**To:** design  **Re:** kick-off, 360-degree camera quadcopter

Small virtual-reality film crews need a battery quadcopter that records the whole sphere around it in one pass. We plan 2,000 a year.

**Picture**
- Viewers mostly look at the horizon, so it must be the sharpest band.
- The aircraft must stay out of the finished picture.
- Five full flights must fit in the recorder before unloading.

**Flight**
- 18 minutes of hover, at 280 W average draw; our field-charging plan rests on that figure.
- Full thrust of at least 1.5 times the weight.
- Take-off mass under 2 kg. No payload beyond its own cameras.
- It holds position hands-off. Control and live picture use the 2.4 GHz band.

**Handling**
- It travels ready to fly in a case of 550 x 550 x 180 mm inside.
- All glass stays at least 30 mm above flat ground.
- Any one ground contact takes 50 N downward, or 20 N sideways, in a rough landing.
- The battery changes without tools and suits our existing 14.8 V four-cell charger.
- One control on the aircraft switches it on, and also cuts the drives.
- Dry weather, 0 to 40 °C.

**Cost and making**
- Aim for a factory cost of 900 euros, with tooling spread over two years.
- We are a small electronics maker. Assembly is by hand, by two people at benches, and we have no composite lay-up.

Please come back with a layout, the main sizes, and an honest list of what still has to be tested.

# The design

## What the hover figures demand

I budget 1.8 kg. That is 17.7 N, or 4.4 N per rotor. Hovering for 0.3 h at 280 W takes 84 Wh. A four-cell pack of 14.8 V and 6.6 Ah holds 98 Wh, so a flight uses 86% of it.

Cameras, recorder, radio and receiver take about 14 W, which leaves 266 W for the rotors. With 200 mm propellers the ideal power is 4.4^1.5 / √(2 x 1.225 x 0.0314) = 33 W each. At an assumed 65% blade efficiency that is 51 W at the shaft. Motors and controllers must then reach 77%, which has to be measured on a thrust stand.

## Keeping the aircraft out of the picture

| Choice | Option | Verdict |
|---|---|---|
| Cameras | Two fisheyes, up and down | The horizon lies 90° off both axes, at the edge of both images |
| | Camera cluster under the body | The aircraft hides the sky |
| | **Four outward, one down** | The horizon is never more than 45° off an axis |
| Propeller | 175 mm | Ideal power rises by 200/175; about 318 W in all |
| | 250 mm | Rotor centres go to 157 mm and tips to 282, so lenses beyond them pass 550 mm overall |
| | **200 mm** | Tips reach 232 mm; lens rims stand at 237 |
| Motors | On top of the booms | Nuts end 57 mm above the seam; 178 mm overall leaves 2 mm in the case, and the wake hits the booms |
| | **Hung under the booms** | The roof stays the highest point |

The body is a cross with a camera in each arm tip, and the rotors sit between the arms. Each 210° lens sees 15° behind its own plane. Opposite fields therefore meet about 237 / tan 15° = 0.9 m above the centre, and no roof camera is needed.

The legs stand 191 mm out. At floor level a side camera's field ends near 237 - 121 x tan 15° = 205 mm, outside the leg's 197. The belly camera first sees a foot 78° off its axis, where the side cameras have taken over. The propeller tips enter a side camera's field about 92° off its axis, where the next side camera takes over.

## Rotors 10 mm from the arms

The rotor axes stand at ±132 mm in x and y. Arms 44.4 mm wide leave 132 - 22.2 - 100 = 9.8 mm at the seam, and draft makes it 10 mm at blade height. About 10 mm is customary, since a blade that strikes an arm can drop the aircraft on someone. Axes at ±125 mm would make the booms shorter and stiffer, but leave only 3 mm. The speed controllers' vents start 94 mm out along the booms. The blade tips pass at 87 mm, so every vent lies over the propeller.

Full thrust is estimated at 8.8 N per rotor. Over the boom's 113 mm to its root it gives about 990 N mm. Even a low 27 x 23 mm box with 2 mm walls sees only about 0.8 MPa, or 2 MPa without its floor, and PC-ABS yields near 50, so stiffness rules, not strength. An open channel is weak in twist. A floor closes each boom, held by two screws at each end, and crossed ribs brace the roof.

I estimate 0.8 mm of movement at the propeller under 10 N sideways. That needs a test.

## One moulding as the frame

Separate carbon booms would need clamps, alignment and more bench time. Instead, hub, arms, booms and motor pods are one upper shell, so one mould sets all four motor faces. The lower shell brings the belly, the leg sockets and the four boom floors. At 2,000 a year, and with the cost aim, two large moulds replace a kit of frame parts.

Both shells have 2 mm walls and 1.5° of draft, and part at the seam. The four side cameras' axes lie in that plane, so each of their lens seats is half in each shell. Thirty-two M2.5 screws run up into heat-set inserts.

## Motor and bearings

| Per rotor | Needed | Motor |
|---|---|---|
| Hover, 9,000 rpm | 51 W / 942 rad/s = 0.054 N m | 0.09 rated |
| 1.5 x weight, 11,000 rpm | 94 W / 1,152 rad/s = 0.08 N m | 0.13 peak |

The 1,000 rpm/V outrunner drives the propeller directly. Thrust presses the bell against the lower of two 3 x 8 x 4 mm bearings, and a clip carries the rotor at rest. Each mounting screw tightens on a brass sleeve, so no plastic is clamped and left to creep.

## Recording without a large computer

Each camera encodes its own 60 Mbit/s stream. Five make 37.5 MB/s, or 40.5 GB per flight. A bought compute module only has to write them to a 256 GB card, and stitching happens later. This saves power and cost. The module's 4 W go through a thermal pad into an aluminium spreader above the belly vents.

## Battery, boards and leads

The pack drops through the roof into a tray and onto a plug that rises from the power board. A latch holds it, and a snap-on hatch covers it. The power and video boards hang under the tray, so tray and boards go in as one unit on four screws.

Speed controllers sit in the booms, over vents through which the propellers draw air. The compass sits 162 mm out in the front arm, away from heavy currents. The satellite receiver lies under the roof.

Swapped plugs could destroy boards. The button lead therefore has three ways, the compass lead five and the 14.8 V video lead seven, and each of these three widths serves one lead only. Four- and six-way plugs still fit several sockets, so their supply and ground pins must be laid out alike and their leads marked. The belly camera's lead is 180 mm long, so the lower shell can be held aside while it is plugged in.

## Who makes what

| Piece | Material | Process |
|---|---|---|
| Upper and lower shell, hatch, button | PC-ABS | Injection moulded |
| Battery tray | PC-ABS V0 | Injection moulded with slides |
| Light window | PC | Injection moulded |
| Camera bracket (4) | PA6-GF30 | Injection moulded with a slide |
| Foot (4) | EPDM rubber | Compression moulded |
| Lens collar (4) | Aluminium 6061-T6 | Turned, anodised |
| Heat spreader | Aluminium 5052-H32 | Laser-cut, bent, anodised |
| Receiver shield | Copper | Laser-cut |
| Battery pads | Foam | Die-cut |
| Button spring | Stainless steel 304 | Coiled |
| Circuit boards | FR4 | Etched, reflowed |

Motors, propellers, carbon leg tubes, cameras, compute module, radio, receiver and pack are bought, since we can't lay up composites and the volume doesn't pay for our own electronics there.

## Bench order

The upper shell lies upside down in a nest. Whether two people can build 2,000 a year, about eight each working day, must be settled by a timed trial build.

1. Inserts, sleeves, light window, button and switch.
2. Motors and speed controllers.
3. Flight board, compass, receiver and radio.
4. Tray with its board stack.
5. Four cameras on brackets, with their collars.
6. Lower shell with the belly camera, then legs and feet.
7. Propellers, card, battery and hatch.

For service, the propellers come off first, since they turn under the boom floors. Removing the lower shell then exposes the boards' edge sockets. The card comes out through a belly window once the pack is out.

## Check against the brief

| Target | Verdict |
|---|---|
| Sharp horizon | Not shown: at most 45° off an axis, but the ground straight below lies on one. Sharpness at 45° is to be measured; if it falls off, the side cameras need a better lens |
| Aircraft out of picture | To be tested: feet and propeller tips enter the edges of single images, and the stitching must take those parts from the neighbouring camera |
| Five flights recorded | Met: 256 / 40.5 = 6 |
| 18 min at 280 W | Missed as estimated: 86% of the pack at 1.8 kg, but at 1.90 kg the same sum gives about 302 W, over the target. At least 100 g must come out of the shells and tray, plus what the controllers' heat sinks add; to be worked out against stiffness, then tested |
| Thrust 1.5 x weight | To be tested; about 35 N, or 1.9 x at 1.90 kg, estimated |
| Under 2 kg | 1.8 kg budgeted; a piece-by-piece estimate gives 1.90. To be weighed |
| Position hold, 2.4 GHz link | Equipment fitted; to be tested |
| Case 550 x 550 x 180 | Met: 482 x 482 x 158 |
| Glass 30 mm up | Met: 38 mm |
| 50 N down, 20 N sideways | Leg tube: 20 x 100 / 88 mm³ = 23 MPa, where carbon tube bears several hundred. Socket, bond and shells to be tested |
| Tool-free battery, 14.8 V | Tool-free change met. The pack is a 14.8 V four-cell one. Its main socket has only two power poles, and an overcharged cell can catch fire, so a five-pole JST XH balance socket sits in its finger notch, and a balance extension lead, not in the model yet, comes in the box. Whether the existing charger takes that lead is to be checked, and charging and cell balance on it are to be tested |
| One control | Met in layout: one button works the main switch that feeds all four drives. Cutting them at full throttle is to be tested |
| 0 to 40 °C, dry | Missed until the speed controllers have heat sinks that are measured to keep them within their limits; then to be tested |
| 900 euros | Not costed; the one-piece frame and bought modules serve it. Parts, labour and tooling over 4,000 aircraft must be added up before moulds are ordered |

Weak spots, both still open:

- **Controller heat.** I expect about 91 °C at full throttle with the draught. A pessimistic estimate gives up to 188 °C, above the parts' limits of 125 and 150 °C, so this is measured first. A failure in flight drops the aircraft, so each controller needs an aluminium heat sink in the draught that keeps even the pessimistic case under 125 °C, and the board's PC-ABS bosses, which soften near 100 °C, under about 90 °C. Whether one that fits the 8 mm between board and boom floor does so is still to be measured.
- **Hatch.** It lets go at about 7 N at the centre, but at only 4 N when lifted at one end. If lost in flight it could fall into a propeller, so it needs catches nearer its ends.

The model that follows has neither the controllers' heat sinks nor the lighter shells and tray, nor the hatch's new catches. Controller cooling, those catches and the charging test hold up its release, because people could be hurt. The weight must be settled before you order the shell moulds.

design.py (build123d, millimetres) builds the pieces and their assembly, and ends with product, the parts list, where each made piece names the folder of its shop programs. Part 1 of 3:

FILE: design.py
"""Exo360: a quadcopter with five fisheye cameras for spherical video."""

import math
from functools import cache

from build123d import *


# ---- Airframe. Heights count from the seam between the shells, which holds the optical axes.
SEAM = 121  # above the floor
SPAN, HEIGHT = 482, 120
WALL = 2
DRAFT = 1.5
RIB_DRAFT = 0.6
RIB = 1  # at its tip
EDGE_R = 8.5
TOP = 37
CEILING = TOP - WALL
ARM_W, ARM_END, ARM_END_R = 44.4, 232.5, 11
ARM_UP, ARM_DOWN = 23, 21
ARM_CEILING = ARM_UP - WALL
ROTOR_XY = 132
ROTOR_R = ROTOR_XY * math.sqrt(2)
FLANK_XY = 125  # the hollow flanks are centred a little inside the rotors
FLANK_U, FLANK_R = FLANK_XY * math.sqrt(2), FLANK_XY - ARM_W / 2
BOOM_W, CROTCH_R = 27, 7
# Knees of the side views: distance from the centre, height from the seam, and radius
ARM_RAMP = [(68, TOP, 12), (110, ARM_UP, 50)]
BOOM_RAMP = [(78, TOP, 15), (150, ARM_UP, 40)]
BELLY = HEIGHT - TOP - (SPAN / 2 - ARM_END)  # depth at the centre
BELLY_RAMP = [(35, BELLY, 40), (69, 42, 20), (85, 34, 80), (102, ARM_DOWN, 20)]
POD_D, POD_EDGE_R, POD_SKIRT = 36.4, 5, 1
LAND, LIP_GAP, REBATE_H, LIP_H, LIP_LEAD = 0.95, 0.2, 2, 1.7, 10  # lapped seam, and the degrees of its lead-in
ARMS, BOOMS = (0, 90, 180, 270), (45, 135, 225, 315)

# ---- Fastenings
INSERT_D, INSERT_L, INSERT_BOSS_D, CORING_D = 3.5, 4, 6.6, 2.8  # M2.5 heat-set insert: its hole, 0.5 under its knurl
M25_CLEAR, M25_RECESS = 2.9, 5.6
PILOT_22, CLEAR_22, BOSS_22, PILOT_DEPTH = 1.8, 2.4, 4.4, 14  # ST2.2 thread-forming screw
PILOT_29, CLEAR_29, BOSS_29 = 2.4, 3.2, 6  # ST2.9
LEAD_IN, ROOT_R = 0.3, 0.6
SHELL_SCREW_U, SHELL_SCREW_V, WELL_D = (118, 204), 12.5, 8.4
CROSS_RIB_U, CROSS_RIB_H = (140, 182), 3.5
BOOM_SEAT, TIP_SCREW, ROOT_SCREW = 4.4, (162, 6.5), (65, 14.5)  # a pair of screws at each end shuts a boom to a box
CUP_H, CUP_PLAY, CUP_WALL = 1.2, LIP_GAP, 0.9  # the root wells take their bosses' tips, and locate the shells together with the lip
WEB_U, BULKHEAD_U, BULKHEAD_Z = (52, 80), 75, 16  # the webs that carry a boom's side walls on into the hub, and the bulkhead between them
BRACE_U, BRACE_Z = (88, 112, 136, 159), 14.5  # crossed ribs under a boom's roof
FLOOR_ROOT_W, BOOM_VENT_U, BOOM_VENTS, BOOM_VENT_PITCH, BOOM_VENT_L = 44, 110, 6, 6, 10
VENT_W, VENT_L, VENT_R, VENTS = 2, 16, 41, 24
CARD_WINDOW, CARD_WINDOW_Y = (20, 17), 63.5  # a fingertip reaches the memory card through it

# ---- Hatch, tray and battery
HATCH_L, HATCH_W, HATCH_R, HATCH_GAP = 126.4, 47, 0.6, 0.35
SCALLOP_W, SCALLOP_IN, SCALLOP_DEEP = 16, 4.5, 1.9
SCALLOP_PAD_RIM, SCALLOP_PAD_T = 1.1, 1.1  # the wall follows each scallop
CATCH_W, CATCH_T, CATCH_Z, CATCH_NOSE, CATCH_GRIP, CATCH_RAMP = 14, 1.1, 23.5, 3.5, 0.6, 35  # the two hold 7 N, and 4 N at one end
CATCHES, CATCH_BEND = {"rear catch": 1, "front catch": -1}, 4  # side, and degrees of travel
LATCH_W, LATCH_SLOT, LATCH_ROOT, LATCH_TOP, LATCH_BEND, LATCH_STOP = 26, 1.5, -6, 34.2, 3.5, 3.3  # the pack's latch
LUG_W, LUG_Z, LUG_H, LUG_GRIP, LUG_PLAY = 7, 20, 5, 1, 0.3  # on the pack
HATCH_LIFT, BATTERY_LIFT = 85, 67
# Inside its 1 mm case the pack has 104 x 40 x 59 for the cells, beside the room of socket and protection board: 98 Wh at 398 Wh/l
BATTERY_W, BATTERY_H, BATTERY_Z, BATTERY_PLAY, BATTERY_RELIEF = 42, 61, -28, 0.15, 0.4
FINGER_NOTCH, LOOP = (16, 20, 11), (44, 16, 1.3)  # on the pack
BALANCE_ROOM, BALANCE_CORE, BALANCE_PITCH = (7, 16, 7), (4, 12), 2.5  # the pack's five-pole JST XH socket
PAD, PAD_Z, PAD_R = (16, 8, 2), 2, 2  # foam, squeezed by 29%, in line with the loop and the pack's centre of mass
TRAY_L, TRAY_W, TRAY_R, TRAY_DRAFT = 124, 46, 2, 1  # inside, at the rim
GUIDE_X, GUIDE_H, GUIDE_LEAD = 52, 20, 6  # ribs that lead the pack onto its plug
TRAY_UNDER = BATTERY_Z - WALL
TRAY_HALF_AT_CATCH = TRAY_W / 2 - (CEILING - CATCH_Z) * math.tan(math.radians(TRAY_DRAFT))
TRAY_END_AT_LUG = TRAY_L / 2 - (CEILING - LUG_Z) * math.tan(math.radians(TRAY_DRAFT))
CATCH_Y = TRAY_HALF_AT_CATCH - 0.2  # outer face of a catch's arm
EAR_X, EAR_Y, EAR_Z, EAR_T, EAR_D = 68, 19.5, 24.5, 2.5, 8
TRAY_WINDOW, TRAY_WINDOW_X, TRAY_WINDOW_Z = (34, 36), 29, -3
# XT60 plug on the power board: 3.5 mm pins, 7.2 apart
DOCK_X, DOCK_BODY, DOCK_DEPTH, DOCK_POLE_Y, DOCK_PIN_D, DOCK_TAIL_D, DOCK_PLAY, DOCK_SCREW_Y = 54, (8.2, 15.6, 15.5), 7.5, 3.6, 3.5, 4.3, 0.3, 12.5

# ---- Button and light window
FITTING_Y, FITTING_HOLE, FITTING_FLANGE_D, FITTING_FLANGE_T = 44, 12, 15, 1.2
BUTTON_D, BUTTON_WALL, BUTTON_GAP, SWITCH_TRAVEL = 11.5, 1.4, 0.45, 0.25
BUTTON_TRAVEL = BUTTON_GAP + SWITCH_TRAVEL
SPRING_D, SPRING_WIRE, SPRING_FREE = 5, 0.4, 7.7  # 1.9 N as fitted
WINDOW_D, WINDOW_SUNK, LIGHT_PIPE_D, LIGHT_PIPE_END = 11.85, 0.7, 3, 28
SWITCH_SIDE, SWITCH_BODY_H, SWITCH_H, PLUNGER_D = 6, 3.5, 4.3, 3.5  # 6 x 6 tactile switch

# ---- Cameras. Along the optical axis, from the sensor board's front face.
LENS_TIP, LENS_RIM, LENS_D, GLASS_D = 25, 21.2, 22.8, 22
SENSOR_U = SPAN / 2 - LENS_TIP
SENSOR_SIDE, SENSOR_HOLES = 28, 22
MOUNT_D, MOUNT_H = 12, 8  # S-mount, M12 x 0.5
BELLY_SENSOR_Z = -BELLY + ARM_END - SENSOR_U
COLLAR_D, COLLAR_BORE, COLLAR_NECK_D, COLLAR_GROOVE_D, NOTCH_D = 26.5, 22.9, 25.5, 24, 26.3
NOTCH_LEAN = 3  # the draft of a collar's seat at the seam
BEZEL_BORE, BEZEL_LAND = 23, 2.5  # round the fifth lens
COLLAR_BACK, COLLAR_GROOVE, COLLAR_SHOULDER, COLLAR_NOSE, COLLAR_LIP = 12.5, (14.3, 16.3), 16.8, 19.8, 0.4
RING_CORD = 1.5  # O-ring 23.5 x 1.5 in the collar's groove, which the shells squeeze by 23%
ENCODER, ENCODER_Y, SENSOR_SOCKET_Y = (16, 10, 2.6), -6.5, 3.5  # on the sensor board's back
BRACKET_SIDE, BRACKET_T, BRACKET_POST, BRACKET_WINDOW = 28, 2, 3.5, (16, 15)
FOOT_W, FOOT_Z, FOOT_END = 16, 11, -18.5  # the bracket's foot
FOOT_SCREW_X, FOOT_PIN_X, FOOT_V, PIN_D = -15.5, -10, 4.6, 1.8

# ---- Motors and propellers. Along the shaft, from the motor's mounting face.
MOTOR_HOLES_D, MOTOR_RECESS_D, MOTOR_RECESS_H = 20, 4.8, 2.7
SLEEVE_D, SLEEVE_BORE, SLEEVE_L, MOTOR_PAD_D = 4, 2.7, 3, 7.2  # each motor screw tightens on a brass sleeve
MOTOR_Z = ARM_UP - MOTOR_RECESS_H - SLEEVE_L
PILOT_PLAY, PILOT_H, PILOT_LEAD = 0.1, 3.4, 0.9  # ribs that centre the motor and clock its lead-out
MOTOR_D, MOTOR_L, MOTOR_BASE_T = 28, 22.5, 3.5
STATOR_D, STATOR_TOP, STATOR_H, TEETH, MAGNETS = 22, -6, 12, 12, 14
SHAFT_D, BEARING_D, BEARING_H, BEARING_TOPS, TUBE_D = 3, 8, 4, (-1.5, -14), 10  # 693ZZ bearings
LEAD_EXIT_R, LEAD_EXIT_W, LEAD_EXIT_GAP = 16, 6.4, 1  # the lead-out stands clear of the turning magnet ring
STUD_D, DRIVE_PIN_D, DRIVE_PIN_R, HUB_D, HUB_H = 5, 2, 4.8, 15, 5
NUT_FLANGE_D, NUT_FLANGE_H, NUT_AF, NUT_H, NUT_NYLON_H, STUD_PROUD = 14, 2.2, 8, 5.8, 1.4, 1
# Radius, leading edge, trailing edge, thickness, blade angle, and the chord's drop under the hub's top. 200 x 97 mm.
BLADE = [(6.1, 3.9, -3.9, 3.2, 8, 2.5), (13, 5.8, -5, 2.9, 16, 2.9), (20, 7, -7.4, 2.5, 20, 3.4), (28, 7.7, -10.8, 2.2, 21.5, 3.8), (36, 8, -12.4, 2, 21, 4),
         (46, 8.2, -11.9, 1.8, 18, 4), (57, 8.3, -10.4, 1.6, 15, 4), (68, 8.2, -8.7, 1.4, 13, 4), (78, 7.9, -7, 1.25, 11, 4), (86, 7.3, -5.5, 1.1, 10, 4),
         (93, 6.2, -4.1, 0.95, 9.5, 4), (97.5, 4.3, -3.1, 0.8, 9, 4), (100, 1, -2.5, 0.6, 9, 4)]
# Name, blade angle from +x at rest, and sense from above (1: anticlockwise), in the order of BOOMS.
ROTORS = [("rear right", -37, -1), ("rear left", 43, 1), ("front left", -52, -1), ("front right", 38, 1)]

# ---- Legs
LEG_U, LEG_D, LEG_BORE = 191, 12, 10
LEG_TOP, SOCKET_D, SOCKET_WALL = -3, 12.1, 1.6
SOLE_D, SOLE_H, PLUG_D, PLUG_H, PLUG_BORE = 11.4, 1.5, 10.6, 8, 6

# ---- Boards and modules
PCB = 1.6
STACK_X, STACK_Y, STANDOFF_H, STANDOFF_THREAD = 34, 15, 6, 5
STACK_SEAT = TRAY_UNDER - 4.5
POWER_SIDE, POWER_CORNER_U, POWER_NOSE, POWER_Z = 96, 61, (60.5, 34), STACK_SEAT - PCB
VIDEO_W, VIDEO_FRONT, VIDEO_REAR, VIDEO_R, VIDEO_NOSE, VIDEO_Z = 76, -42, 50, 12, (59.5, 19), POWER_Z - STANDOFF_H - PCB
MODULE, MODULE_Y, MODULE_HOLES, SPACER_D, SPACER_H = (55, 40, 1.24), 20, (24, 16.5), 5.1, 1.5  # Raspberry Pi Compute Module 5
MODULE_SOCKET, MODULE_SOCKET_X, MODULE_SOCKET_Y = (22.6, 3.4), 2.5, 17  # Hirose DF40C-100DS
SOC_SIDE, SOC_H, THERMAL_PAD_T, CLINCH_D, CLINCH_L = 17, 2.2, 1.5, 4.2, 5
CARD, CARD_HOLDER, CARD_Y, CARD_SEAT = (11, 15, 0.8), (13.8, 16, 1.7), 50.5, (-0.4, -2.2, 0.5)  # microSD in a Hirose DM3AT
CARD_NOTCH, CARD_NOTCH_Y = 0.7, -1
SPREADER_T, SPREADER_W, SPREADER_FRONT, SPREADER_REAR, SPREADER_FIN, SPREADER_BEND_R = 1.52, 62, -34, 42, 12, 1.6
SPREADER_SLOT_W, SPREADER_SLOT_END, SPREADER_SLOT_R, FIN_CUT = 28, 2, 3, (14, 8.5)
SPREADER_Z = VIDEO_Z - SPACER_H - MODULE[2] - CLINCH_L + SPREADER_T
ESC_SIZE, ESC_U, ESC_Z = (52, 20), 94, 12
ESC_HOLES = [(-12.5, 6.3), (11.5, -6.3)]
ESC_LEAD_X, POLE_V = -22.5, 2.5
FLIGHT_SIDE, FLIGHT_HOLES, FLIGHT_Y, FLIGHT_SEAT = 38, 30.5, -52, 27
DAMPER_D, DAMPER_NECK_D, DAMPER_FLANGE = 6, 4, 2
EYELET_D, EYELET_BORE, EYELET_FLANGE = 3, 2.4, 0.3
FLIGHT_Z = FLIGHT_SEAT - DAMPER_FLANGE
SWITCH_SIZE, SWITCH_HOLE_X, SWITCH_Z = (33, 13), 13, 27
SPRING_SEAT, SPRING_TOP = SWITCH_Z + SWITCH_BODY_H, TOP - BUTTON_WALL
COMPASS_SIZE, COMPASS_HOLE_X, COMPASS_Y, COMPASS_Z = (24, 20), 8.5, -162, 13
GPS_SIDE, GPS_HOLE_X, GPS_Y, GPS_Z, GPS_CAN = 28, 17.5, 72, 23.5, 4.4
SHIELD_SIZE, SHIELD_T, SHIELD_R = (29, 36), 0.3, 3
RADIO_SIZE, RADIO_HOLES, RADIO_Y, RADIO_Z = (26, 28), [(-10, -10.5), (10, -10.5)], -96, 12
ANTENNA_SIZE, ANTENNA_U, ANTENNA_Z = (34, 12, 0.6), 161, 8.3
STACK_HOLE, DOCK_HOLE, LEAD_HOLE, AMASS_HOLE = 2.7, 4.5, 1.8, 1.9
SIGNAL_WIRE, CAMERA_WIRE, PHASE_WIRE, SUPPLY_WIRE = 1.1, 2.4, 2.3, 2.9  # over their insulation

# ---- Sockets. JST GH: ways and entry. The button's lead alone has three ways, the compass's 3.3 V lead five, and the video board's 14.8 V lead seven.
SOCKETS = {f"GH{ways} {entry}": (ways, entry) for ways in (3, 4, 5, 6, 7, 10) for entry in ("top", "side")}
GH_PITCH, GH_INSET, AMASS_L, AMASS_H, AMASS_INSET, MR30_PITCH = 1.25, 3.5, 22, 5.2, 8, 3.5
# On each board: x, y and turn of a socket in the board's own plan; a side socket opens toward -y before it is turned, an XT30 toward +y.
# Those of the power and video boards, all but the belly camera's, stand at the edges and open outward, clear of the upper shell's rim.
POWER_EDGE, OUTLET_X = POWER_SIDE / 2, 20
POWER_OUTLETS = [(sx * OUTLET_X, sy * (POWER_EDGE - AMASS_INSET), 90 - 90 * sy) for sx, sy in ((1, 1), (-1, 1), (-1, -1), (1, -1))]
POWER_SIGNALS = [((POWER_CORNER_U - GH_INSET) * math.cos(math.radians(a)), (POWER_CORNER_U - GH_INSET) * math.sin(math.radians(a)), a + 90) for a in BOOMS]
POWER_TO_FLIGHT, POWER_TO_SWITCH = (0, GH_INSET - POWER_EDGE, 0), (0, POWER_EDGE - GH_INSET, 180)
POWER_TO_VIDEO = (GH_INSET - POWER_EDGE, -9, 270)  # this one and all of the video board's hang underneath
VIDEO_CAMERAS = [(VIDEO_W / 2 - GH_INSET, 0, 90), (18, VIDEO_REAR - GH_INSET, 180), (GH_INSET - VIDEO_W / 2, 0, 270), (-7, VIDEO_FRONT + GH_INSET, 0)]
VIDEO_TO_BELLY, VIDEO_TO_POWER, VIDEO_TO_RADIO = (6, -29, 0), (GH_INSET - VIDEO_W / 2, -25, 270), (7, VIDEO_FRONT + GH_INSET, 0)
FLIGHT_TO_POWER, FLIGHT_TO_GPS, FLIGHT_TO_COMPASS, FLIGHT_TO_RADIO = (0, -14.5, 0), (-15.5, 0, 270), (-5.8, 15.5, 180), (5.2, 15, 180)
RADIO_CONTROL, RADIO_VIDEO = (-4.5, 10.5, 0), (4.5, 10.5, 0)
ESC_SIGNAL, ESC_PHASES = (-14, -3, 270), (19.5, 0, 0)
COMPASS_SOCKET = (0, -6.5, 0)

BASE = (Align.CENTER, Align.CENTER, Align.MIN)
HUNG = (Align.CENTER, Align.CENTER, Align.MAX)
FLIP, ROLL = Rot(180, 0, 0), Rot(0, 180, 0)


def around(angles, spots):
    """Each (u, v) of an arm or boom, at each of the angles."""
    return [Rot(0, 0, a) * Pos(u, v) for a in angles for u, v in spots]


def both(u, v):
    return [(u, v), (u, -v)]


def corners(x, y):
    return [(x, y), (-x, y), (-x, -y), (x, -y)]


SHELL_SCREWS = around(ARMS, [spot for u in SHELL_SCREW_U for spot in both(u, SHELL_SCREW_V)])
BOOM_SCREWS = around(BOOMS, both(*ROOT_SCREW) + both(*TIP_SCREW))
PODS = around(BOOMS, [(ROTOR_R, 0)])
MOTOR_SCREWS = [pod * hole for pod in PODS for hole in around(BOOMS, [(MOTOR_HOLES_D / 2, 0)])]
BRACKET_SCREWS = around(ARMS, both(SENSOR_U + FOOT_SCREW_X, FOOT_V))
ESC_SCREWS = around(BOOMS, [(ESC_U + x, -y) for x, y in ESC_HOLES])
TRAY_SCREWS = [Pos(x, y) for x, y in corners(EAR_X, EAR_Y)]
STACK_SCREWS = [Pos(x, y) for x, y in corners(STACK_X, STACK_Y)]
DOCK_SCREWS = [Pos(x, y) for x, y in both(DOCK_X, DOCK_SCREW_Y)]
MODULE_SCREWS = [Pos(x, MODULE_Y + y) for x, y in corners(*MODULE_HOLES)]
SENSOR_SCREWS = [Pos(x, y) for x, y in corners(SENSOR_HOLES / 2, SENSOR_HOLES / 2)]
FLIGHT_SCREWS = [Pos(x, FLIGHT_Y + y) for x, y in corners(FLIGHT_HOLES / 2, FLIGHT_HOLES / 2)]
SWITCH_SCREWS = [Pos(side * SWITCH_HOLE_X, FITTING_Y) for side in (1, -1)]
COMPASS_SCREWS = [Pos(side * COMPASS_HOLE_X, COMPASS_Y) for side in (1, -1)]
GPS_SCREWS = [Pos(side * GPS_HOLE_X, GPS_Y) for side in (1, -1)]
RADIO_SCREWS = [Pos(x, RADIO_Y + y) for x, y in RADIO_HOLES]


# ---------------------------------------------------------------- moulded features

def lean(height, angle=RIB_DRAFT):
    return abs(height) * math.tan(math.radians(angle))


def turned(*profile):
    """A solid of revolution about z from its (r, z) corners."""
    with BuildPart() as part:
        with BuildSketch(Plane.XZ):
            Polygon(*profile, align=None)
        revolve(axis=Axis.Z)
    return part.part


def post(d, tip, root, angle=RIB_DRAFT):
    """A drafted boss or core pin: d across at the height tip, and thicker toward root."""
    return turned((0, tip), (d / 2, tip), (d / 2 + lean(root - tip, angle), root), (0, root))


def screw_hole(d, mouth, floor, draft=RIB_DRAFT):
    """A blind hole for a screw or an insert, with a lead-in at its mouth."""
    step = math.copysign(LEAD_IN, floor - mouth)
    return turned((0, mouth), (d / 2 + LEAD_IN, mouth), (d / 2, mouth + step), (d / 2 - lean(floor - mouth, draft), floor), (0, floor))


def rib(length, tip, root, thick=RIB):
    """A drafted rib along y, that stands from the height root to tip."""
    grown = 2 * lean(root - tip)
    with BuildPart() as part:
        with BuildSketch(Plane((0, 0, root), x_dir=(1, 0, 0), z_dir=(0, 0, tip - root))):
            Rectangle(thick + grown, length + grown)
        extrude(amount=abs(tip - root), taper=RIB_DRAFT)
    return part.part


def rib_between(start, end, tip, root):
    """A drafted rib from one spot of the plan to another."""
    way = Vector(end) - Vector(start)
    return Pos((Vector(start) + Vector(end)) / 2) * Rot(0, 0, math.degrees(math.atan2(way.Y, way.X)) - 90) * rib(way.length, tip, root)


def gusset(outline, tip, root):
    """A drafted rib along x, cut to an outline of (x, z) corners."""
    xs = [x for x, _ in outline]
    with BuildPart() as part:
        add(rib_between((min(xs) - 1, 0), (max(xs) + 1, 0), tip, root))
        with BuildSketch(Plane.XZ):
            Polygon(*outline, align=None)
        extrude(amount=2 * WALL, both=True, mode=Mode.INTERSECT)
    return part.part


def roots(part, z):
    """The edges at which bosses and ribs rise from the flat face at the height z."""
    floor = part.faces().filter_by(Plane.XY).filter_by_position(Axis.Z, z - 0.01, z + 0.01).sort_by(SortBy.AREA)[-1]
    return [edge for wire in floor.inner_wires() for edge in wire.edges()]


def corners_at(sketch, *spots):
    return [sketch.vertices().sort_by_distance(spot)[0] for spot in spots]


# ---------------------------------------------------------------- skin

@cache
def plan(inset, booms):
    """The body's outline at the seam: a cross with hollow flanks, with or without the booms."""
    with BuildSketch() as sketch:
        Rectangle(2 * FLANK_XY, 2 * FLANK_XY)
        for angle in ARMS[:2]:
            RectangleRounded(2 * (ARM_END - inset), ARM_W - 2 * inset, ARM_END_R - inset, rotation=angle)
        with Locations(*around(BOOMS, [(FLANK_U, 0)])):
            Circle(FLANK_R + inset, mode=Mode.SUBTRACT)
        if booms:
            for angle in BOOMS[:2]:
                SlotCenterToCenter(2 * ROTOR_R, BOOM_W - 2 * inset, rotation=angle)
            fillet([v for v in sketch.vertices() if math.hypot(v.X, v.Y) < FLANK_R], CROTCH_R + inset)
    return sketch.sketch


def ramp(knees, inset):
    """Side view of what is cut away where the hub falls over its knees to an arm."""
    (first, high, first_r), low, end = knees[0], knees[-1][1], ARM_END + 20
    start = max(first - 0.6 * first_r, 10)
    slopes = [0, *(math.atan2(a[1] - b[1], b[0] - a[0]) for a, b in zip(knees, knees[1:])), 0]
    bends = []
    for (u, z, r), before, after in zip(knees, slopes, slopes[1:]):
        mean, reach = (before + after) / 2, inset / math.cos((after - before) / 2)
        bends.append(((u - reach * math.sin(mean), z - reach * math.cos(mean)), r - math.copysign(inset, after - before)))
    with BuildSketch() as sketch:
        Polygon((start, high - inset), *(spot for spot, _ in bends), (end, low - inset), (end, high + 5), (start, high + 5), align=None)
        for spot, r in bends:
            fillet(corners_at(sketch, spot), r)
    return sketch.sketch


def crest(part):
    """The edges between the walls and the roof."""
    roof = [edge for face in part.faces() if face.normal_at().Z > 0.5 for edge in face.edges()]
    walls = [edge for face in part.faces() if abs(face.normal_at().Z) < 0.5 for edge in face.edges()]
    return [edge for edge in roof if any(edge.is_same(other) for other in walls)]


def pod_skin(inset):
    with BuildPart() as pod:
        Cone(POD_D / 2 - inset, POD_D / 2 - inset - lean(ARM_UP - inset, DRAFT), ARM_UP - inset, align=BASE)
        fillet(pod.edges().sort_by(Axis.Z)[-1], POD_EDGE_R - inset)
    return pod.part


@cache
def upper_skin(inset):
    """Hub, camera arms, booms and pods above the seam, as one solid that lies inset inside the outer face."""
    with BuildPart() as skin:
        extrude(plan(inset, True), amount=TOP - inset, taper=DRAFT)
        for angles, knees, half in ((ARMS, ARM_RAMP, ARM_W + 2), (BOOMS, BOOM_RAMP, POD_D / 2)):
            for angle in angles:
                with BuildSketch(Plane.XZ.rotated((0, 0, angle))):
                    add(ramp(knees, inset))
                extrude(amount=half, both=True, mode=Mode.SUBTRACT)
        fillet(crest(skin), EDGE_R - inset)
        with Locations(*PODS):
            add(pod_skin(inset))
    return skin.part


@cache
def lower_skin(inset):
    """The cross and its domed belly under the seam."""
    with BuildPart() as skin:
        extrude(plan(inset, False), amount=BELLY - inset, taper=DRAFT)
        with BuildSketch(Plane.XZ):
            add(ramp(BELLY_RAMP, inset))
        revolve(axis=Axis.Z, mode=Mode.SUBTRACT)
        fillet(crest(skin), EDGE_R - inset)
        mirror(about=Plane.XY, mode=Mode.REPLACE)
    return skin.part


def lens_notches(inward=2 * WALL, outward=2 * WALL):
    """The seats of the four lens collars' O-rings, half in each shell; their sides lean open toward the seam."""
    r, cos, sin = NOTCH_D / 2, math.cos(math.radians(NOTCH_LEAN)), math.sin(math.radians(NOTCH_LEAN))
    with BuildPart() as notches:
        for angle in ARMS:
            with BuildSketch(Plane.YZ.rotated((0, 0, angle)).offset(ARM_END - inward)):
                with BuildLine():
                    for end in (r, -r):
                        Polyline((end * cos, -end * sin), (end / cos, 0), (end * cos, end * sin))
                        ThreePointArc((end * cos, end * sin), (0, end), (-end * cos, end * sin))
                make_face()
            extrude(amount=inward + outward)
    return notches.part


# ---------------------------------------------------------------- moulded pieces

def insert_boss(seat, root):
    """Takes a heat-set insert at its tip, and is cored out behind it."""
    with BuildPart() as boss:
        add(post(INSERT_BOSS_D, seat, root))
        add(screw_hole(INSERT_D, seat, seat + INSERT_L, 0), mode=Mode.SUBTRACT)
        add(post(CORING_D, root, seat), mode=Mode.SUBTRACT)
    return boss.part


def screw_boss(seat, root, outside=BOSS_22, pilot=PILOT_22):
    """Takes a thread-forming screw at its tip."""
    with BuildPart() as boss:
        add(post(outside, seat, root))
        add(screw_hole(pilot, seat, seat + math.copysign(PILOT_DEPTH, root - seat)), mode=Mode.SUBTRACT)
    return boss.part


def ties(u, v, half_width, tip, root):
    """Two ribs from the bosses at (u, +-v) to the side walls."""
    start = v + INSERT_D / 2 + 0.9
    return [Pos(u, y) * rib(half_width - start, tip, root) for _, y in both(u, (start + half_width) / 2)]


def upper_arm_features():
    """Under the roof of one camera arm: shell bosses, cross ribs, and the bracket's bosses and pins."""
    root, seat = ARM_UP + 1, FOOT_Z + BRACKET_T
    with BuildPart() as features:
        for u in SHELL_SCREW_U:
            with Locations(*both(u, SHELL_SCREW_V)):
                add(insert_boss(0, root))
            add(ties(u, SHELL_SCREW_V, ARM_W / 2, REBATE_H + 1, root))
        with Locations(*[(u, 0) for u in CROSS_RIB_U]):
            add(rib(ARM_W, ARM_CEILING - CROSS_RIB_H, root))
        with Locations(*both(SENSOR_U + FOOT_SCREW_X, FOOT_V)):
            add(screw_boss(seat, root))
        with Locations(*both(SENSOR_U + FOOT_PIN_X, FOOT_V)):
            add(turned((0, FOOT_Z - 0.5), (PIN_D / 2 - LEAD_IN, FOOT_Z - 0.5), (PIN_D / 2, FOOT_Z), (PIN_D / 2, seat), (0, seat)))
            add(post(PIN_D + 0.6, seat, root))
    return features.part


def upper_boom_features():
    """Under the roof of one boom: the webs and bulkhead of its root, crossed ribs, and bosses for the lower shell and the speed controller."""
    (u, v), edge, clear = ROOT_SCREW, BOOM_SEAT + CUP_H + 0.8, INSERT_D / 2 + 0.9
    with BuildPart() as features:
        with Locations(*both(*TIP_SCREW)):
            add(insert_boss(BOOM_SEAT, TOP))
        add(ties(*TIP_SCREW, BOOM_W / 2, BOOM_SEAT + 1, TOP))
        with Locations(*both(u, v)):
            add(insert_boss(BOOM_SEAT, TOP))
        with Locations(*both(0, v)):
            add(rib_between((u + clear, 0), (WEB_U[1], 0), edge, TOP))
            add(gusset([(WEB_U[0], TOP), (WEB_U[0] + LEAD_IN, CEILING - 4), (u - clear - 2, edge + 2), (u - clear, edge + 2), (u - clear, TOP)], edge, TOP))
        add(rib_between(*both(BULKHEAD_U, v), BULKHEAD_Z, TOP))
        for start, end in zip(BRACE_U, BRACE_U[1:]):
            for side in (1, -1):
                add(rib_between((start, side * BOOM_W / 2), (end, -side * BOOM_W / 2), BRACE_Z, TOP))
        with Locations(*[(ESC_U + x, -y) for x, y in ESC_HOLES]):
            add(post(BOSS_22, ESC_Z, TOP))
            add(screw_hole(PILOT_22, ESC_Z, ESC_Z + PILOT_DEPTH), mode=Mode.SUBTRACT)
    return features.part


def pod_features():
    """The motor stands on four pads, and air passes between them to its slots. Ribs centre it, and two cheeks clock its lead-out."""
    root, seat, tip = ARM_UP + 1, MOTOR_D / 2 + PILOT_PLAY, MOTOR_Z - PILOT_H
    pad, wall = MOTOR_HOLES_D / 2 + SLEEVE_D / 2 + 0.6, POD_D / 2
    with BuildPart() as features:
        with PolarLocations(MOTOR_HOLES_D / 2, 4, BOOMS[0]):
            add(post(MOTOR_PAD_D, MOTOR_Z, root, DRAFT))
        with PolarLocations(0, 4, BOOMS[0]):
            add(gusset([(pad, root), (pad, MOTOR_Z + 0.5), (seat, MOTOR_Z + 0.5), (seat, tip + PILOT_LEAD), (seat + PILOT_LEAD, tip), (wall, tip), (wall, root)], tip - 1, root))
        for _, v in both(0, LEAD_EXIT_W / 2 + PILOT_PLAY + RIB / 2):
            add(rib_between((-seat - 0.1, v), (-seat - 4, v), MOTOR_Z - PILOT_H + PILOT_LEAD, root))
    return features.part


def upper_hub_features():
    """Under the hub's roof: a frame round the hatch opening, whose end stops the pack's latch, the button's sleeve, and bosses for tray and boards."""
    frame, stop, sleeve = WALL + 0.8, 1.3, FITTING_FLANGE_D / 2 + 0.25
    end = TRAY_L / 2 + WALL + LATCH_STOP + stop / 2
    with BuildPart() as features:
        with Locations(*around(ARMS[::2], [(end, 0)])):
            add(rib(TRAY_W + 2 * frame + RIB, CEILING - 4, TOP, stop))
        with Locations(*around(ARMS[1::2], [(TRAY_W / 2 + frame, 0)])):
            add(rib(2 * end, CEILING - 4, TOP))
        with Locations((0, FITTING_Y)):
            add(turned((sleeve + 0.1, CEILING - 3), (sleeve + 1.05, CEILING - 3), (sleeve + 1.15, TOP), (sleeve, TOP)))
        with Locations(*TRAY_SCREWS):
            add(post(BOSS_29, EAR_Z + EAR_T, TOP))
            add(screw_hole(PILOT_29, EAR_Z + EAR_T, TOP), mode=Mode.SUBTRACT)
        for places, seat in ((SWITCH_SCREWS, SWITCH_Z), (COMPASS_SCREWS, COMPASS_Z), (GPS_SCREWS, GPS_Z), (RADIO_SCREWS, RADIO_Z), (FLIGHT_SCREWS, FLIGHT_SEAT)):
            with Locations(*places):
                add(screw_boss(seat, TOP))
    return features.part


def roof_openings():
    """The hatch opening, the holes of button and light window, and the motor screws' recesses over their sleeves' holes."""
    with BuildPart() as openings:
        with BuildSketch(Plane.XY.offset(CEILING)):
            RectangleRounded(HATCH_L + 2 * HATCH_GAP, HATCH_W + 2 * HATCH_GAP, HATCH_R + HATCH_GAP)
            with Locations(*both(0, FITTING_Y)):
                Circle(FITTING_HOLE / 2)
        extrude(amount=WALL)
        with Locations(*[(0, y, 0) for _, y in both(0, FITTING_Y)]):
            add(post(FITTING_HOLE, TOP - LEAD_IN, TOP + 1, 45))
        with Locations(*MOTOR_SCREWS):
            add(post(MOTOR_RECESS_D, ARM_UP - MOTOR_RECESS_H, ARM_UP + 1))
            add(post(SLEEVE_D, ARM_UP - 1, MOTOR_Z - 1, 0))
    return openings.part


@cache
def make_upper_shell():
    with BuildPart() as room:
        add(upper_skin(WALL))
        extrude(plan(LAND, True), amount=REBATE_H, taper=DRAFT)
        with Locations(*around(ARMS, [(0, 0)])):
            add(upper_arm_features(), mode=Mode.SUBTRACT)
        with Locations(*around(BOOMS, [(0, 0)])):
            add(upper_boom_features(), mode=Mode.SUBTRACT)
        with Locations(*PODS):
            add(pod_features(), mode=Mode.SUBTRACT)
        add(upper_hub_features(), mode=Mode.SUBTRACT)
    with BuildPart() as shell:
        add(upper_skin(0))
        # The pods' skirts, open toward the booms
        with BuildSketch():
            with Locations(*PODS):
                Circle(POD_D / 2)
                Circle(POD_D / 2 - WALL, mode=Mode.SUBTRACT)
                Rectangle(POD_D, BOOM_W - 2 * LAND, align=(Align.MAX, Align.CENTER), mode=Mode.SUBTRACT)
        extrude(amount=-POD_SKIRT)
        add([roof_openings(), lens_notches()], mode=Mode.SUBTRACT)
        add(room.part, mode=Mode.SUBTRACT)
    return shell.part


def lower_arm_features():
    """On the floor of one camera arm: screw wells, the leg's socket with its six braces, and cross ribs."""
    root, reach = -ARM_DOWN - 2, SHELL_SCREW_U[1] - LEG_U
    slant, to_well = math.degrees(math.atan2(reach, SHELL_SCREW_V)), math.hypot(reach, SHELL_SCREW_V)
    to_wall = to_well * ARM_W / 2 / SHELL_SCREW_V
    with BuildPart() as features:
        for u in SHELL_SCREW_U:
            with Locations(*both(u, SHELL_SCREW_V)):
                add(post(WELL_D, 0, root))
            add(ties(u, SHELL_SCREW_V, ARM_W / 2, -1, root))
        with Locations((LEG_U, 0)):
            add(post(SOCKET_D + 2 * SOCKET_WALL, LEG_TOP + WALL, root))
            add(rib(ARM_W, LEG_TOP, root))
        for side in (1, -1):
            with Locations(Pos(LEG_U, 0) * Rot(0, 0, side * slant) * Pos(0, side * (to_wall - to_well) / 2)):
                add(rib(to_wall + to_well, LEG_TOP - 1, root))
        with Locations((CROSS_RIB_U[0], 0), (sum(CROSS_RIB_U) / 2, 0)):
            add(rib(ARM_W, WALL - ARM_DOWN + CROSS_RIB_H, root))
    return features.part


def root_wells():
    """In the belly, under one boom's root: two screw wells, each with a cup for its boss and a web to the flank."""
    (u, v), cup = ROOT_SCREW, INSERT_BOSS_D / 2 + CUP_PLAY
    with BuildPart() as wells:
        with Locations(*both(u, v)):
            add(post(2 * (cup + CUP_WALL), BOOM_SEAT + CUP_H, -BELLY, DRAFT))
            add(turned((0, BOOM_SEAT), (cup, BOOM_SEAT), (cup + 0.02, BOOM_SEAT + CUP_H - LEAD_IN), (cup + LEAD_IN, BOOM_SEAT + CUP_H), (0, BOOM_SEAT + CUP_H)), mode=Mode.SUBTRACT)
        with Locations(*both(0, v)):
            add(rib_between((u, 0), (WEB_U[1], 0), -0.5, -BELLY))
    return wells.part


def boom_floor():
    """A tongue of the lower shell that lies in a boom's rebate and shuts it from below; the propeller draws air through its vents."""
    with BuildPart() as floor:
        with BuildSketch():
            add(plan(LAND + LIP_GAP, True), rotation=BOOMS[0])
            Rectangle(ROTOR_R, FLOOR_ROOT_W, align=(Align.MIN, Align.CENTER), mode=Mode.INTERSECT)
            with Locations((ROTOR_R, 0)):
                Circle(POD_D / 2 - 1, mode=Mode.SUBTRACT)
        extrude(amount=REBATE_H, taper=LIP_LEAD)
        with Locations((FLANK_U, 0)):
            Cylinder(FLANK_R + WALL, REBATE_H, align=BASE, mode=Mode.INTERSECT)
        with Locations(*both(*TIP_SCREW)):
            add(post(WELL_D, BOOM_SEAT, REBATE_H - 0.5, DRAFT))
        fillet(roots(floor, REBATE_H), ROOT_R)
        with BuildSketch():
            with Locations((BOOM_VENT_U, 0)), GridLocations(BOOM_VENT_PITCH, 0, BOOM_VENTS, 1):
                SlotOverall(BOOM_VENT_L, VENT_W, rotation=90)
        extrude(amount=REBATE_H, mode=Mode.SUBTRACT)
    return floor.part


def lower_recesses():
    """The screw wells and leg sockets, as the underside shows them."""
    with BuildPart() as recesses:
        with Locations(*SHELL_SCREWS):
            add(post(M25_RECESS, -WALL, -ARM_DOWN - 2))
            add(post(M25_CLEAR, -WALL - 1, 1))
        with Locations(*BOOM_SCREWS):
            add(post(M25_RECESS, BOOM_SEAT - WALL, -BELLY, DRAFT))
            add(post(M25_CLEAR, 1, BOOM_SEAT + 1))
        with Locations(*around(ARMS, [(LEG_U, 0)])):
            add(post(SOCKET_D, LEG_TOP, -ARM_DOWN - 1))
            add(post(SOCKET_D, -ARM_DOWN + 0.7, -ARM_DOWN - 0.5, 45))
    return recesses.part


@cache
def make_lower_shell():
    below, bezel = -BELLY - 1, BELLY_SENSOR_Z - LENS_RIM
    with BuildPart() as room:
        add(lower_skin(WALL))
        with Locations(*around(ARMS, [(0, 0)])):
            add(lower_arm_features(), mode=Mode.SUBTRACT)
        with Locations(*around(BOOMS, [(0, 0)])):
            add(root_wells(), mode=Mode.SUBTRACT)
        with Locations(*SENSOR_SCREWS):
            add(screw_boss(BELLY_SENSOR_Z, below), mode=Mode.SUBTRACT)
    # What enters the upper shell: the lip, the booms' floors and the root wells' heads
    with BuildPart() as lip:
        extrude(plan(LAND + LIP_GAP, False), amount=LIP_H, taper=LIP_LEAD)
        extrude(plan(WALL, False), amount=LIP_H, mode=Mode.SUBTRACT)
    with BuildPart() as heads:
        add(root_wells())
        split(bisect_by=Plane.XY)
        add(boom_floor())
    with BuildPart() as shell:
        add(lower_skin(0))
        # The fifth lens's bezel
        add(post(COLLAR_D, bezel, -BELLY + 1, 3))
        add(post(BEZEL_BORE, bezel + BEZEL_LAND, bezel - 1, 0), mode=Mode.SUBTRACT)
        add(post(BEZEL_BORE, bezel + BEZEL_LAND, -BELLY + WALL + 1, 2), mode=Mode.SUBTRACT)
        add(room.part, mode=Mode.SUBTRACT)
        add(lip.part)
        with Locations(*around(BOOMS, [(0, 0)])):
            add(heads.part)
        add([lower_recesses(), lens_notches()], mode=Mode.SUBTRACT)
        # A ring of vents, and the memory card's window
        with BuildSketch(Plane.XY.offset(below)):
            with PolarLocations(VENT_R, VENTS, 180 / VENTS):
                SlotOverall(VENT_L, VENT_W)
            with Locations((0, CARD_WINDOW_Y)):
                RectangleRounded(*CARD_WINDOW, 4)
        extrude(amount=BELLY - ARM_DOWN, mode=Mode.SUBTRACT)
    return shell.part


@cache
def make_hatch():
    nose, root, tip = TRAY_HALF_AT_CATCH + CATCH_GRIP, CEILING - SCALLOP_PAD_T, CATCH_Z - CATCH_NOSE
    slope = 1 / math.tan(math.radians(CATCH_RAMP))
    chord_r = (SCALLOP_W ** 2 / 4 + SCALLOP_IN ** 2) / (2 * SCALLOP_IN)
    scallops = around((90, 270), [(HATCH_W / 2 - SCALLOP_IN + chord_r, 0)])
    with BuildPart() as pads:
        with Locations(*scallops):
            add(post(2 * (chord_r + SCALLOP_PAD_RIM - LEAD_IN), root, CEILING, 15))
        Box(HATCH_L, HATCH_W, 2 * TOP, mode=Mode.INTERSECT)
    with BuildPart() as hatch:
        with BuildSketch(Plane.XY.offset(CEILING)):
            RectangleRounded(HATCH_L, HATCH_W, HATCH_R)
        extrude(amount=WALL, taper=DRAFT)
        chamfer(hatch.edges().group_by(Axis.Z)[-1], LEAD_IN)
        # Ribs that stiffen it and centre it in the tray
        with Locations(*[Pos(side * (TRAY_L / 2 - 0.9), 0) for side in (1, -1)]):
            add(rib(TRAY_W - 8, CEILING - 1.5, CEILING + 0.5))
        with Locations(*[Pos(0, side * (LOOP[1] / 2 + 5)) * Rot(0, 0, 90) for side in (1, -1)]):
            add(rib(TRAY_L - 8, CEILING - 1.5, CEILING + 0.5))
        fillet(roots(hatch, CEILING), ROOT_R / 2)
        # Finger scallops, each on a pad, steep enough to grip
        add(pads.part)
        with Locations(*scallops):
            add(turned((0, TOP - SCALLOP_DEEP), (chord_r - 0.6, TOP - SCALLOP_DEEP), (chord_r - 0.35, TOP - SCALLOP_DEEP + 0.3), (chord_r - 0.25, TOP - 0.25), (chord_r, TOP),
                       (chord_r, TOP + 1), (0, TOP + 1)), mode=Mode.SUBTRACT)
        # Under each scallop a detent, ramped both ways
        for angle in (90, 270):
            with BuildSketch(Plane.XZ.rotated((0, 0, angle))):
                Polygon((CATCH_Y - CATCH_T - 0.6, root), (CATCH_Y - CATCH_T - 0.2, root - 0.6), (CATCH_Y - CATCH_T, tip), (CATCH_Y - 0.3, tip), (nose, CATCH_Z - CATCH_GRIP * slope - 0.4),
                        (nose, CATCH_Z - CATCH_GRIP * slope), (CATCH_Y, CATCH_Z + (TRAY_HALF_AT_CATCH - CATCH_Y) * slope), (CATCH_Y, root - 0.4), (CATCH_Y + 0.4, root), align=None)
            extrude(amount=CATCH_W / 2, both=True)
    return hatch.part


def tray_block(inset, top, bottom):
    """The tray's tapered outline, inset inside its inner face."""
    shrink = lean(CEILING - top, TRAY_DRAFT) + inset
    with BuildPart() as block:
        with BuildSketch(Plane((0, 0, top), x_dir=(1, 0, 0), z_dir=(0, 0, -1))):
            RectangleRounded(TRAY_L - 2 * shrink, TRAY_W - 2 * shrink, TRAY_R - shrink)
        extrude(amount=top - bottom, taper=TRAY_DRAFT)
        fillet(block.edges().group_by(Axis.Z)[0], ROOT_R - inset)
    return block.part


@cache
def make_battery_tray():
    """Holds the pack, and carries the board stack under its floor."""
    with BuildPart() as tray:
        add(tray_block(-WALL, EAR_Z, TRAY_UNDER))
        with BuildSketch(Plane.XY.offset(EAR_Z)):
            grown = WALL - lean(CEILING - EAR_Z, TRAY_DRAFT)
            RectangleRounded(TRAY_L + 2 * grown, TRAY_W + 2 * grown, TRAY_R + grown)
        extrude(amount=CEILING - EAR_Z, taper=RIB_DRAFT)
        with BuildSketch(Plane.XY.offset(EAR_Z)):
            with GridLocations(0, 2 * EAR_Y, 1, 2):
                SlotCenterToCenter(2 * EAR_X, EAR_D)
        extrude(amount=EAR_T, taper=DRAFT)
        add(tray_block(0, CEILING, BATTERY_Z), mode=Mode.SUBTRACT)
        with Locations(*TRAY_SCREWS):
            add(post(CLEAR_29, EAR_Z, EAR_Z + EAR_T), mode=Mode.SUBTRACT)
        # Four guides centre the pack across the tray, as the end walls do along it
        face, wall, top = BATTERY_W / 2 + BATTERY_PLAY, TRAY_W / 2, BATTERY_Z + GUIDE_H
        with Locations(*[Pos(x, 0) * Rot(0, 0, math.copysign(90, y)) for x, y in corners(GUIDE_X, 1)]):
            add(gusset([(face, BATTERY_Z - 1), (wall, BATTERY_Z - 1), (wall, top + GUIDE_LEAD), (face + lean(GUIDE_H), top)], top + GUIDE_LEAD, BATTERY_Z - 1))
        # The latch: a tongue of the end wall, whose window takes the pack's lug on a square ledge
        with BuildSketch(Plane.YZ):
            with Locations((0, LATCH_ROOT)), GridLocations(LATCH_W + LATCH_SLOT, 0, 2, 1):
                RectangleRounded(LATCH_SLOT, TOP - LATCH_ROOT, ROOT_R, align=(Align.CENTER, Align.MIN))
            with Locations((0, LATCH_TOP)):
                Rectangle(LATCH_W + LATCH_SLOT, WALL, align=(Align.CENTER, Align.MIN))
            with Locations((0, LUG_Z + LUG_PLAY)):
                Rectangle(LUG_W + 1.4, LUG_H + 1, align=(Align.CENTER, Align.MAX))
        extrude(amount=TRAY_L, mode=Mode.SUBTRACT)
        # Windows and notches for the hatch's detents, and windows for air
        with BuildSketch(Plane.XZ):
            with Locations((0, CATCH_Z)):
                Rectangle(CATCH_W + 1, CATCH_NOSE + 1, align=(Align.CENTER, Align.MAX))
            with Locations((0, CEILING)):
                Trapezoid(SCALLOP_W + 2 * SCALLOP_PAD_RIM + 3, SCALLOP_PAD_T + 0.8, 80, rotation=180, align=(Align.CENTER, Align.MIN))
            with Locations((TRAY_WINDOW_X, TRAY_WINDOW_Z), (-TRAY_WINDOW_X, TRAY_WINDOW_Z)):
                RectangleRounded(*TRAY_WINDOW, 4)
        extrude(amount=TRAY_W, both=True, mode=Mode.SUBTRACT)
        # Bosses for the board stack, two of them beside the battery plug, which rises through the floor
        with Locations(*STACK_SCREWS):
            add(post(INSERT_BOSS_D, STACK_SEAT, TRAY_UNDER + 0.5))
        with Locations(*DOCK_SCREWS):
            add(post(BOSS_22, STACK_SEAT, TRAY_UNDER + 0.5))
        fillet(roots(tray, TRAY_UNDER), ROOT_R)
        with Locations(*STACK_SCREWS):
            add(screw_hole(INSERT_D, STACK_SEAT, STACK_SEAT + INSERT_L, 0), mode=Mode.SUBTRACT)
            add(post(CORING_D, TRAY_UNDER + 0.4, STACK_SEAT), mode=Mode.SUBTRACT)
        with Locations(*DOCK_SCREWS):
            add(screw_hole(PILOT_22, STACK_SEAT, TRAY_UNDER + 0.9), mode=Mode.SUBTRACT)
        with BuildSketch(Plane.XY.offset(TRAY_UNDER)):
            with Locations((DOCK_X, 0)):
                RectangleRounded(DOCK_BODY[0] + 2 * DOCK_PLAY, DOCK_BODY[1] + 2 * DOCK_PLAY, 0.6)
        extrude(amount=WALL, mode=Mode.SUBTRACT)
    return tray.part


@cache
def make_button():
    under, plunger = CEILING - FITTING_FLANGE_T, SWITCH_Z + SWITCH_H + BUTTON_GAP
    hollow = BUTTON_D / 2 - BUTTON_WALL
    with BuildPart() as button:
        with BuildSketch(Plane.XZ) as section:
            Polygon((0, TOP), (BUTTON_D / 2 - 0.05, TOP), (BUTTON_D / 2, CEILING), (FITTING_FLANGE_D / 2 - 0.03, CEILING), (FITTING_FLANGE_D / 2, under),
                    (hollow, under), (hollow - 0.05, TOP - BUTTON_WALL), (1.05, TOP - BUTTON_WALL), (0.95, plunger), (0, plunger), align=None)
            fillet(corners_at(section, (hollow, TOP - BUTTON_WALL), (1, TOP - BUTTON_WALL)), ROOT_R)
        revolve(axis=Axis.Z)
        fillet(button.edges().sort_by(Axis.Z)[-1], 0.6)
    return button.part

@cache
def make_light_window():
    """An opal cap on a light pipe that ends over the flight board's status lamp."""
    face, under = TOP - WINDOW_SUNK, CEILING - FITTING_FLANGE_T
    with BuildPart() as window:
        with BuildSketch(Plane.XZ) as section:
            Polygon((0, face), (WINDOW_D / 2 - 0.02, face), (WINDOW_D / 2, CEILING), (FITTING_FLANGE_D / 2 - 0.03, CEILING), (FITTING_FLANGE_D / 2, under),
                    (LIGHT_PIPE_D / 2, under), (LIGHT_PIPE_D / 2 - 0.15, LIGHT_PIPE_END), (0, LIGHT_PIPE_END), align=None)
            fillet(corners_at(section, (LIGHT_PIPE_D / 2, under)), ROOT_R)
        revolve(axis=Axis.Z)
        chamfer(window.edges().sort_by(Axis.Z)[-1], LEAD_IN)
    return window.part


@cache
def make_camera_bracket():
    """Built with z along the optical axis and y toward the roof; the sensor board's front face is z = 0."""
    front = -PCB - BRACKET_POST
    back = front - BRACKET_T
    with BuildPart() as bracket:
        with BuildSketch(Plane.XY.offset(back)):
            RectangleRounded(BRACKET_SIDE, BRACKET_SIDE, 3)
        extrude(amount=BRACKET_T)
        with Locations(*SENSOR_SCREWS):
            add(post(BOSS_22, -PCB, front - 0.5, 1))
        fillet(roots(bracket, front), ROOT_R)
        with BuildSketch(Plane.XY.offset(back)):
            RectangleRounded(*BRACKET_WINDOW, 2)
        extrude(amount=BRACKET_T, mode=Mode.SUBTRACT)
        with Locations(*SENSOR_SCREWS):
            add(screw_hole(PILOT_22, -PCB, back), mode=Mode.SUBTRACT)
        # The foot, with a gusset, two screw holes and two pin holes
        with BuildSketch(Plane.YZ):
            Polygon((FOOT_Z - lean(back - FOOT_SCREW_X), back), (FOOT_Z + lean(FOOT_END - FOOT_SCREW_X), FOOT_END), (FOOT_Z + BRACKET_T, FOOT_END), (FOOT_Z + BRACKET_T, back), align=None)
        extrude(amount=FOOT_W / 2, both=True)
        with BuildSketch(Plane.YZ):
            Polygon((BRACKET_WINDOW[1] / 2 + 0.5, back), (FOOT_Z + 0.5, back - 7), (FOOT_Z + 0.5, back), align=None)
        extrude(amount=0.6, both=True)
        with BuildSketch(Plane.XZ.offset(-FOOT_Z - BRACKET_T)):
            for z, d in ((FOOT_SCREW_X, CLEAR_22), (FOOT_PIN_X, PIN_D + 0.25)):
                with Locations((FOOT_V, z), (-FOOT_V, z)):
                    Circle(d / 2)
        extrude(amount=BRACKET_T + 1, mode=Mode.SUBTRACT)
    return bracket.part


@cache
def make_foot():
    with BuildPart() as foot:
        with BuildSketch(Plane.XZ):
            Polygon((0, 0), (SOLE_D / 2, 0), (SOLE_D / 2, SOLE_H), (PLUG_D / 2, SOLE_H), (PLUG_D / 2, SOLE_H + PLUG_H - 1.5), (PLUG_D / 2 - 0.7, SOLE_H + PLUG_H),
                    (PLUG_BORE / 2 + 0.1, SOLE_H + PLUG_H), (PLUG_BORE / 2, SOLE_H + 1), (0, SOLE_H + 1), align=None)
        revolve(axis=Axis.Z)
        fillet(foot.edges().sort_by(Axis.Z)[0], 1)
    return foot.part


# ---------------------------------------------------------------- turned and cut pieces

@cache
def make_lens_collar():
    """Rings the lens; the O-ring in its neck beds it in both shells, so that the camera is held at both ends."""
    bore, neck = COLLAR_BORE / 2, COLLAR_NECK_D / 2
    with BuildPart() as collar:
        with BuildSketch(Plane.XZ):
            Polygon((bore, COLLAR_BACK), (neck, COLLAR_BACK), (neck, COLLAR_SHOULDER), (COLLAR_D / 2, COLLAR_SHOULDER), (COLLAR_D / 2, COLLAR_NOSE),
                    (bore + COLLAR_LIP, LENS_RIM), (bore, LENS_RIM), align=None)
            with Locations((COLLAR_GROOVE_D / 2, COLLAR_GROOVE[0])):
                Rectangle(WALL, COLLAR_GROOVE[1] - COLLAR_GROOVE[0], align=Align.MIN, mode=Mode.SUBTRACT)
        revolve(axis=Axis.Z)
    return collar.part


@cache
def make_heat_spreader():
    """A plate with two fins bent up, slotted for the fifth camera's lead; it hangs upside down, with its fins cut back to the belly."""
    run, drop = FIN_CUT
    with BuildPart() as spreader:
        with BuildSketch(Plane.XZ.offset(-SPREADER_REAR)) as section:
            Rectangle(SPREADER_W, SPREADER_FIN, align=(Align.CENTER, Align.MIN))
            fillet(section.vertices().group_by(Axis.Y)[0], SPREADER_BEND_R + SPREADER_T)
            with Locations((0, SPREADER_T)):
                RectangleRounded(SPREADER_W - 2 * SPREADER_T, 2 * SPREADER_FIN, SPREADER_BEND_R, align=(Align.CENTER, Align.MIN), mode=Mode.SUBTRACT)
        extrude(amount=SPREADER_REAR - SPREADER_FRONT)
        with BuildSketch(Plane.YZ):
            for end, inward in ((SPREADER_FRONT, run), (SPREADER_REAR, -run)):
                make_face(Wire.make_polygon([(end, SPREADER_FIN - drop), (end + inward, SPREADER_FIN), (end, SPREADER_FIN)]).edges())
        extrude(amount=SPREADER_W, both=True, mode=Mode.SUBTRACT)
        with BuildSketch():
            with Locations((0, SPREADER_SLOT_END)):
                RectangleRounded(SPREADER_SLOT_W, SPREADER_REAR - SPREADER_FRONT, SPREADER_SLOT_R, align=(Align.CENTER, Align.MAX))
            with Locations(*MODULE_SCREWS):
                Circle(CLINCH_D / 2)
        extrude(amount=SPREADER_T, mode=Mode.SUBTRACT)
    return spreader.part


def slab(size, thick, corner, holes=(), d=0):
    """A flat piece with round corners and holes."""
    with BuildPart() as part:
        with BuildSketch():
            RectangleRounded(*size, corner)
            if holes:
                with Locations(*holes):
                    Circle(d / 2, mode=Mode.SUBTRACT)
        extrude(amount=thick)
    return part.part


def make_button_spring():
    """Lifts the button clear of its switch."""
    return tube(SPRING_D, SPRING_D - 2 * SPRING_WIRE, SPRING_TOP - SPRING_SEAT)


def make_receiver_shield():
    return slab(SHIELD_SIZE, SHIELD_T, SHIELD_R)


def make_battery_pad():
    return slab(PAD[:2], PAD[2], PAD_R)


# ---------------------------------------------------------------- circuit boards

def make_power_board():
    """Its nose carries the battery plug."""
    with BuildPart() as board:
        with BuildSketch() as outline:
            Rectangle(POWER_SIDE, POWER_SIDE)
            Rectangle(2 * POWER_CORNER_U, 2 * POWER_CORNER_U, rotation=45, mode=Mode.INTERSECT)
            Rectangle(*POWER_NOSE, align=(Align.MIN, Align.CENTER))
            fillet(corners_at(outline, *both(POWER_EDGE, POWER_NOSE[1] / 2), *both(POWER_NOSE[0], POWER_NOSE[1] / 2)), 2)
            with Locations(*STACK_SCREWS, *DOCK_SCREWS):
                Circle(STACK_HOLE / 2, mode=Mode.SUBTRACT)
            with Locations(*both(DOCK_X, DOCK_POLE_Y)):
                Circle(DOCK_HOLE / 2, mode=Mode.SUBTRACT)
            with Locations(*[spot[:2] for spot in POWER_OUTLETS]), GridLocations(2 * POLE_V, 0, 2, 1):
                Circle(AMASS_HOLE / 2, mode=Mode.SUBTRACT)
        extrude(amount=PCB)
    return board.part


def make_video_board():
    """Its nose brings the memory card to the window in the belly."""
    reach, width = VIDEO_NOSE
    with BuildPart() as board:
        with BuildSketch() as outline:
            with Locations((0, VIDEO_FRONT)):
                RectangleRounded(VIDEO_W, VIDEO_REAR - VIDEO_FRONT, VIDEO_R, align=(Align.CENTER, Align.MIN))
            Rectangle(width, reach, align=(Align.CENTER, Align.MIN))
            fillet(corners_at(outline, *[(side * width / 2, y) for side in (1, -1) for y in (VIDEO_REAR, reach)]), 1.5)
            with Locations(*STACK_SCREWS, *MODULE_SCREWS):
                Circle(STACK_HOLE / 2, mode=Mode.SUBTRACT)
        extrude(amount=PCB)
    return board.part


def make_speed_controller():
    with BuildPart() as board:
        add(slab(ESC_SIZE, PCB, 1.5, ESC_HOLES, CLEAR_22))
        with BuildSketch():
            with Locations(*both(ESC_LEAD_X, POLE_V)):
                Circle(LEAD_HOLE / 2)
            with Locations(ESC_PHASES[:2]), GridLocations(0, MR30_PITCH, 1, 3):
                Circle(AMASS_HOLE / 2)
        extrude(amount=PCB, mode=Mode.SUBTRACT)
    return board.part


def make_flight_board():
    return slab((FLIGHT_SIDE, FLIGHT_SIDE), PCB, 3.5, corners(FLIGHT_HOLES / 2, FLIGHT_HOLES / 2), DAMPER_NECK_D)


def make_switch_board():
    return slab(SWITCH_SIZE, PCB, 2, [(SWITCH_HOLE_X, 0), (-SWITCH_HOLE_X, 0)], CLEAR_22)


def make_compass_board():
    return slab(COMPASS_SIZE, PCB, 2, [(COMPASS_HOLE_X, 0), (-COMPASS_HOLE_X, 0)], CLEAR_22)


# ---------------------------------------------------------------- the bought motor, propeller and nut

def make_motor_base():
    """Mounting face at z = 0, with the bearing tube hanging from it and the leads leaving toward -x."""
    with BuildPart() as base:
        Cylinder(MOTOR_D / 2, MOTOR_BASE_T, align=HUNG)
        with Locations((-MOTOR_D / 2, 0, -0.3)):
            Box(2 * (LEAD_EXIT_R - MOTOR_D / 2), LEAD_EXIT_W, 4.6, align=HUNG)
        with Locations((0, 0, -MOTOR_BASE_T)):
            Cylinder(MOTOR_D / 2 + LEAD_EXIT_GAP, MOTOR_L, align=HUNG, mode=Mode.SUBTRACT)
        Cylinder(TUBE_D / 2, STATOR_H - STATOR_TOP, align=HUNG)
        with BuildSketch():
            with PolarLocations(MOTOR_HOLES_D / 2, 4, BOOMS[0]):
                Circle(2.5 / 2)
            with PolarLocations(8.5, 4):
                SlotOverall(8, 3.6, rotation=90)
        extrude(amount=-MOTOR_BASE_T, mode=Mode.SUBTRACT)
        Cylinder(BEARING_D / 2 - 0.7, MOTOR_L, align=HUNG, mode=Mode.SUBTRACT)
        Cylinder(BEARING_D / 2, BEARING_H - BEARING_TOPS[0], align=HUNG, mode=Mode.SUBTRACT)
        with Locations((0, 0, BEARING_TOPS[1])):
            Cylinder(BEARING_D / 2, BEARING_H, align=HUNG, mode=Mode.SUBTRACT)
    return base.part


def make_motor_core():
    with BuildPart() as core:
        with BuildSketch(Plane.XY.offset(STATOR_TOP)):
            Circle(STATOR_D / 2)
            Circle(STATOR_D / 2 - 0.8, mode=Mode.SUBTRACT)
            with PolarLocations(STATOR_D / 2, TEETH, 180 / TEETH):
                Rectangle(3, 1.4, mode=Mode.SUBTRACT)
            with PolarLocations(STATOR_D / 2 - 3, TEETH):
                Rectangle(5, 1.5)
            Circle(TUBE_D / 2 + 1.2)
            Circle(TUBE_D / 2, mode=Mode.SUBTRACT)
        extrude(amount=-STATOR_H)
    return core.part
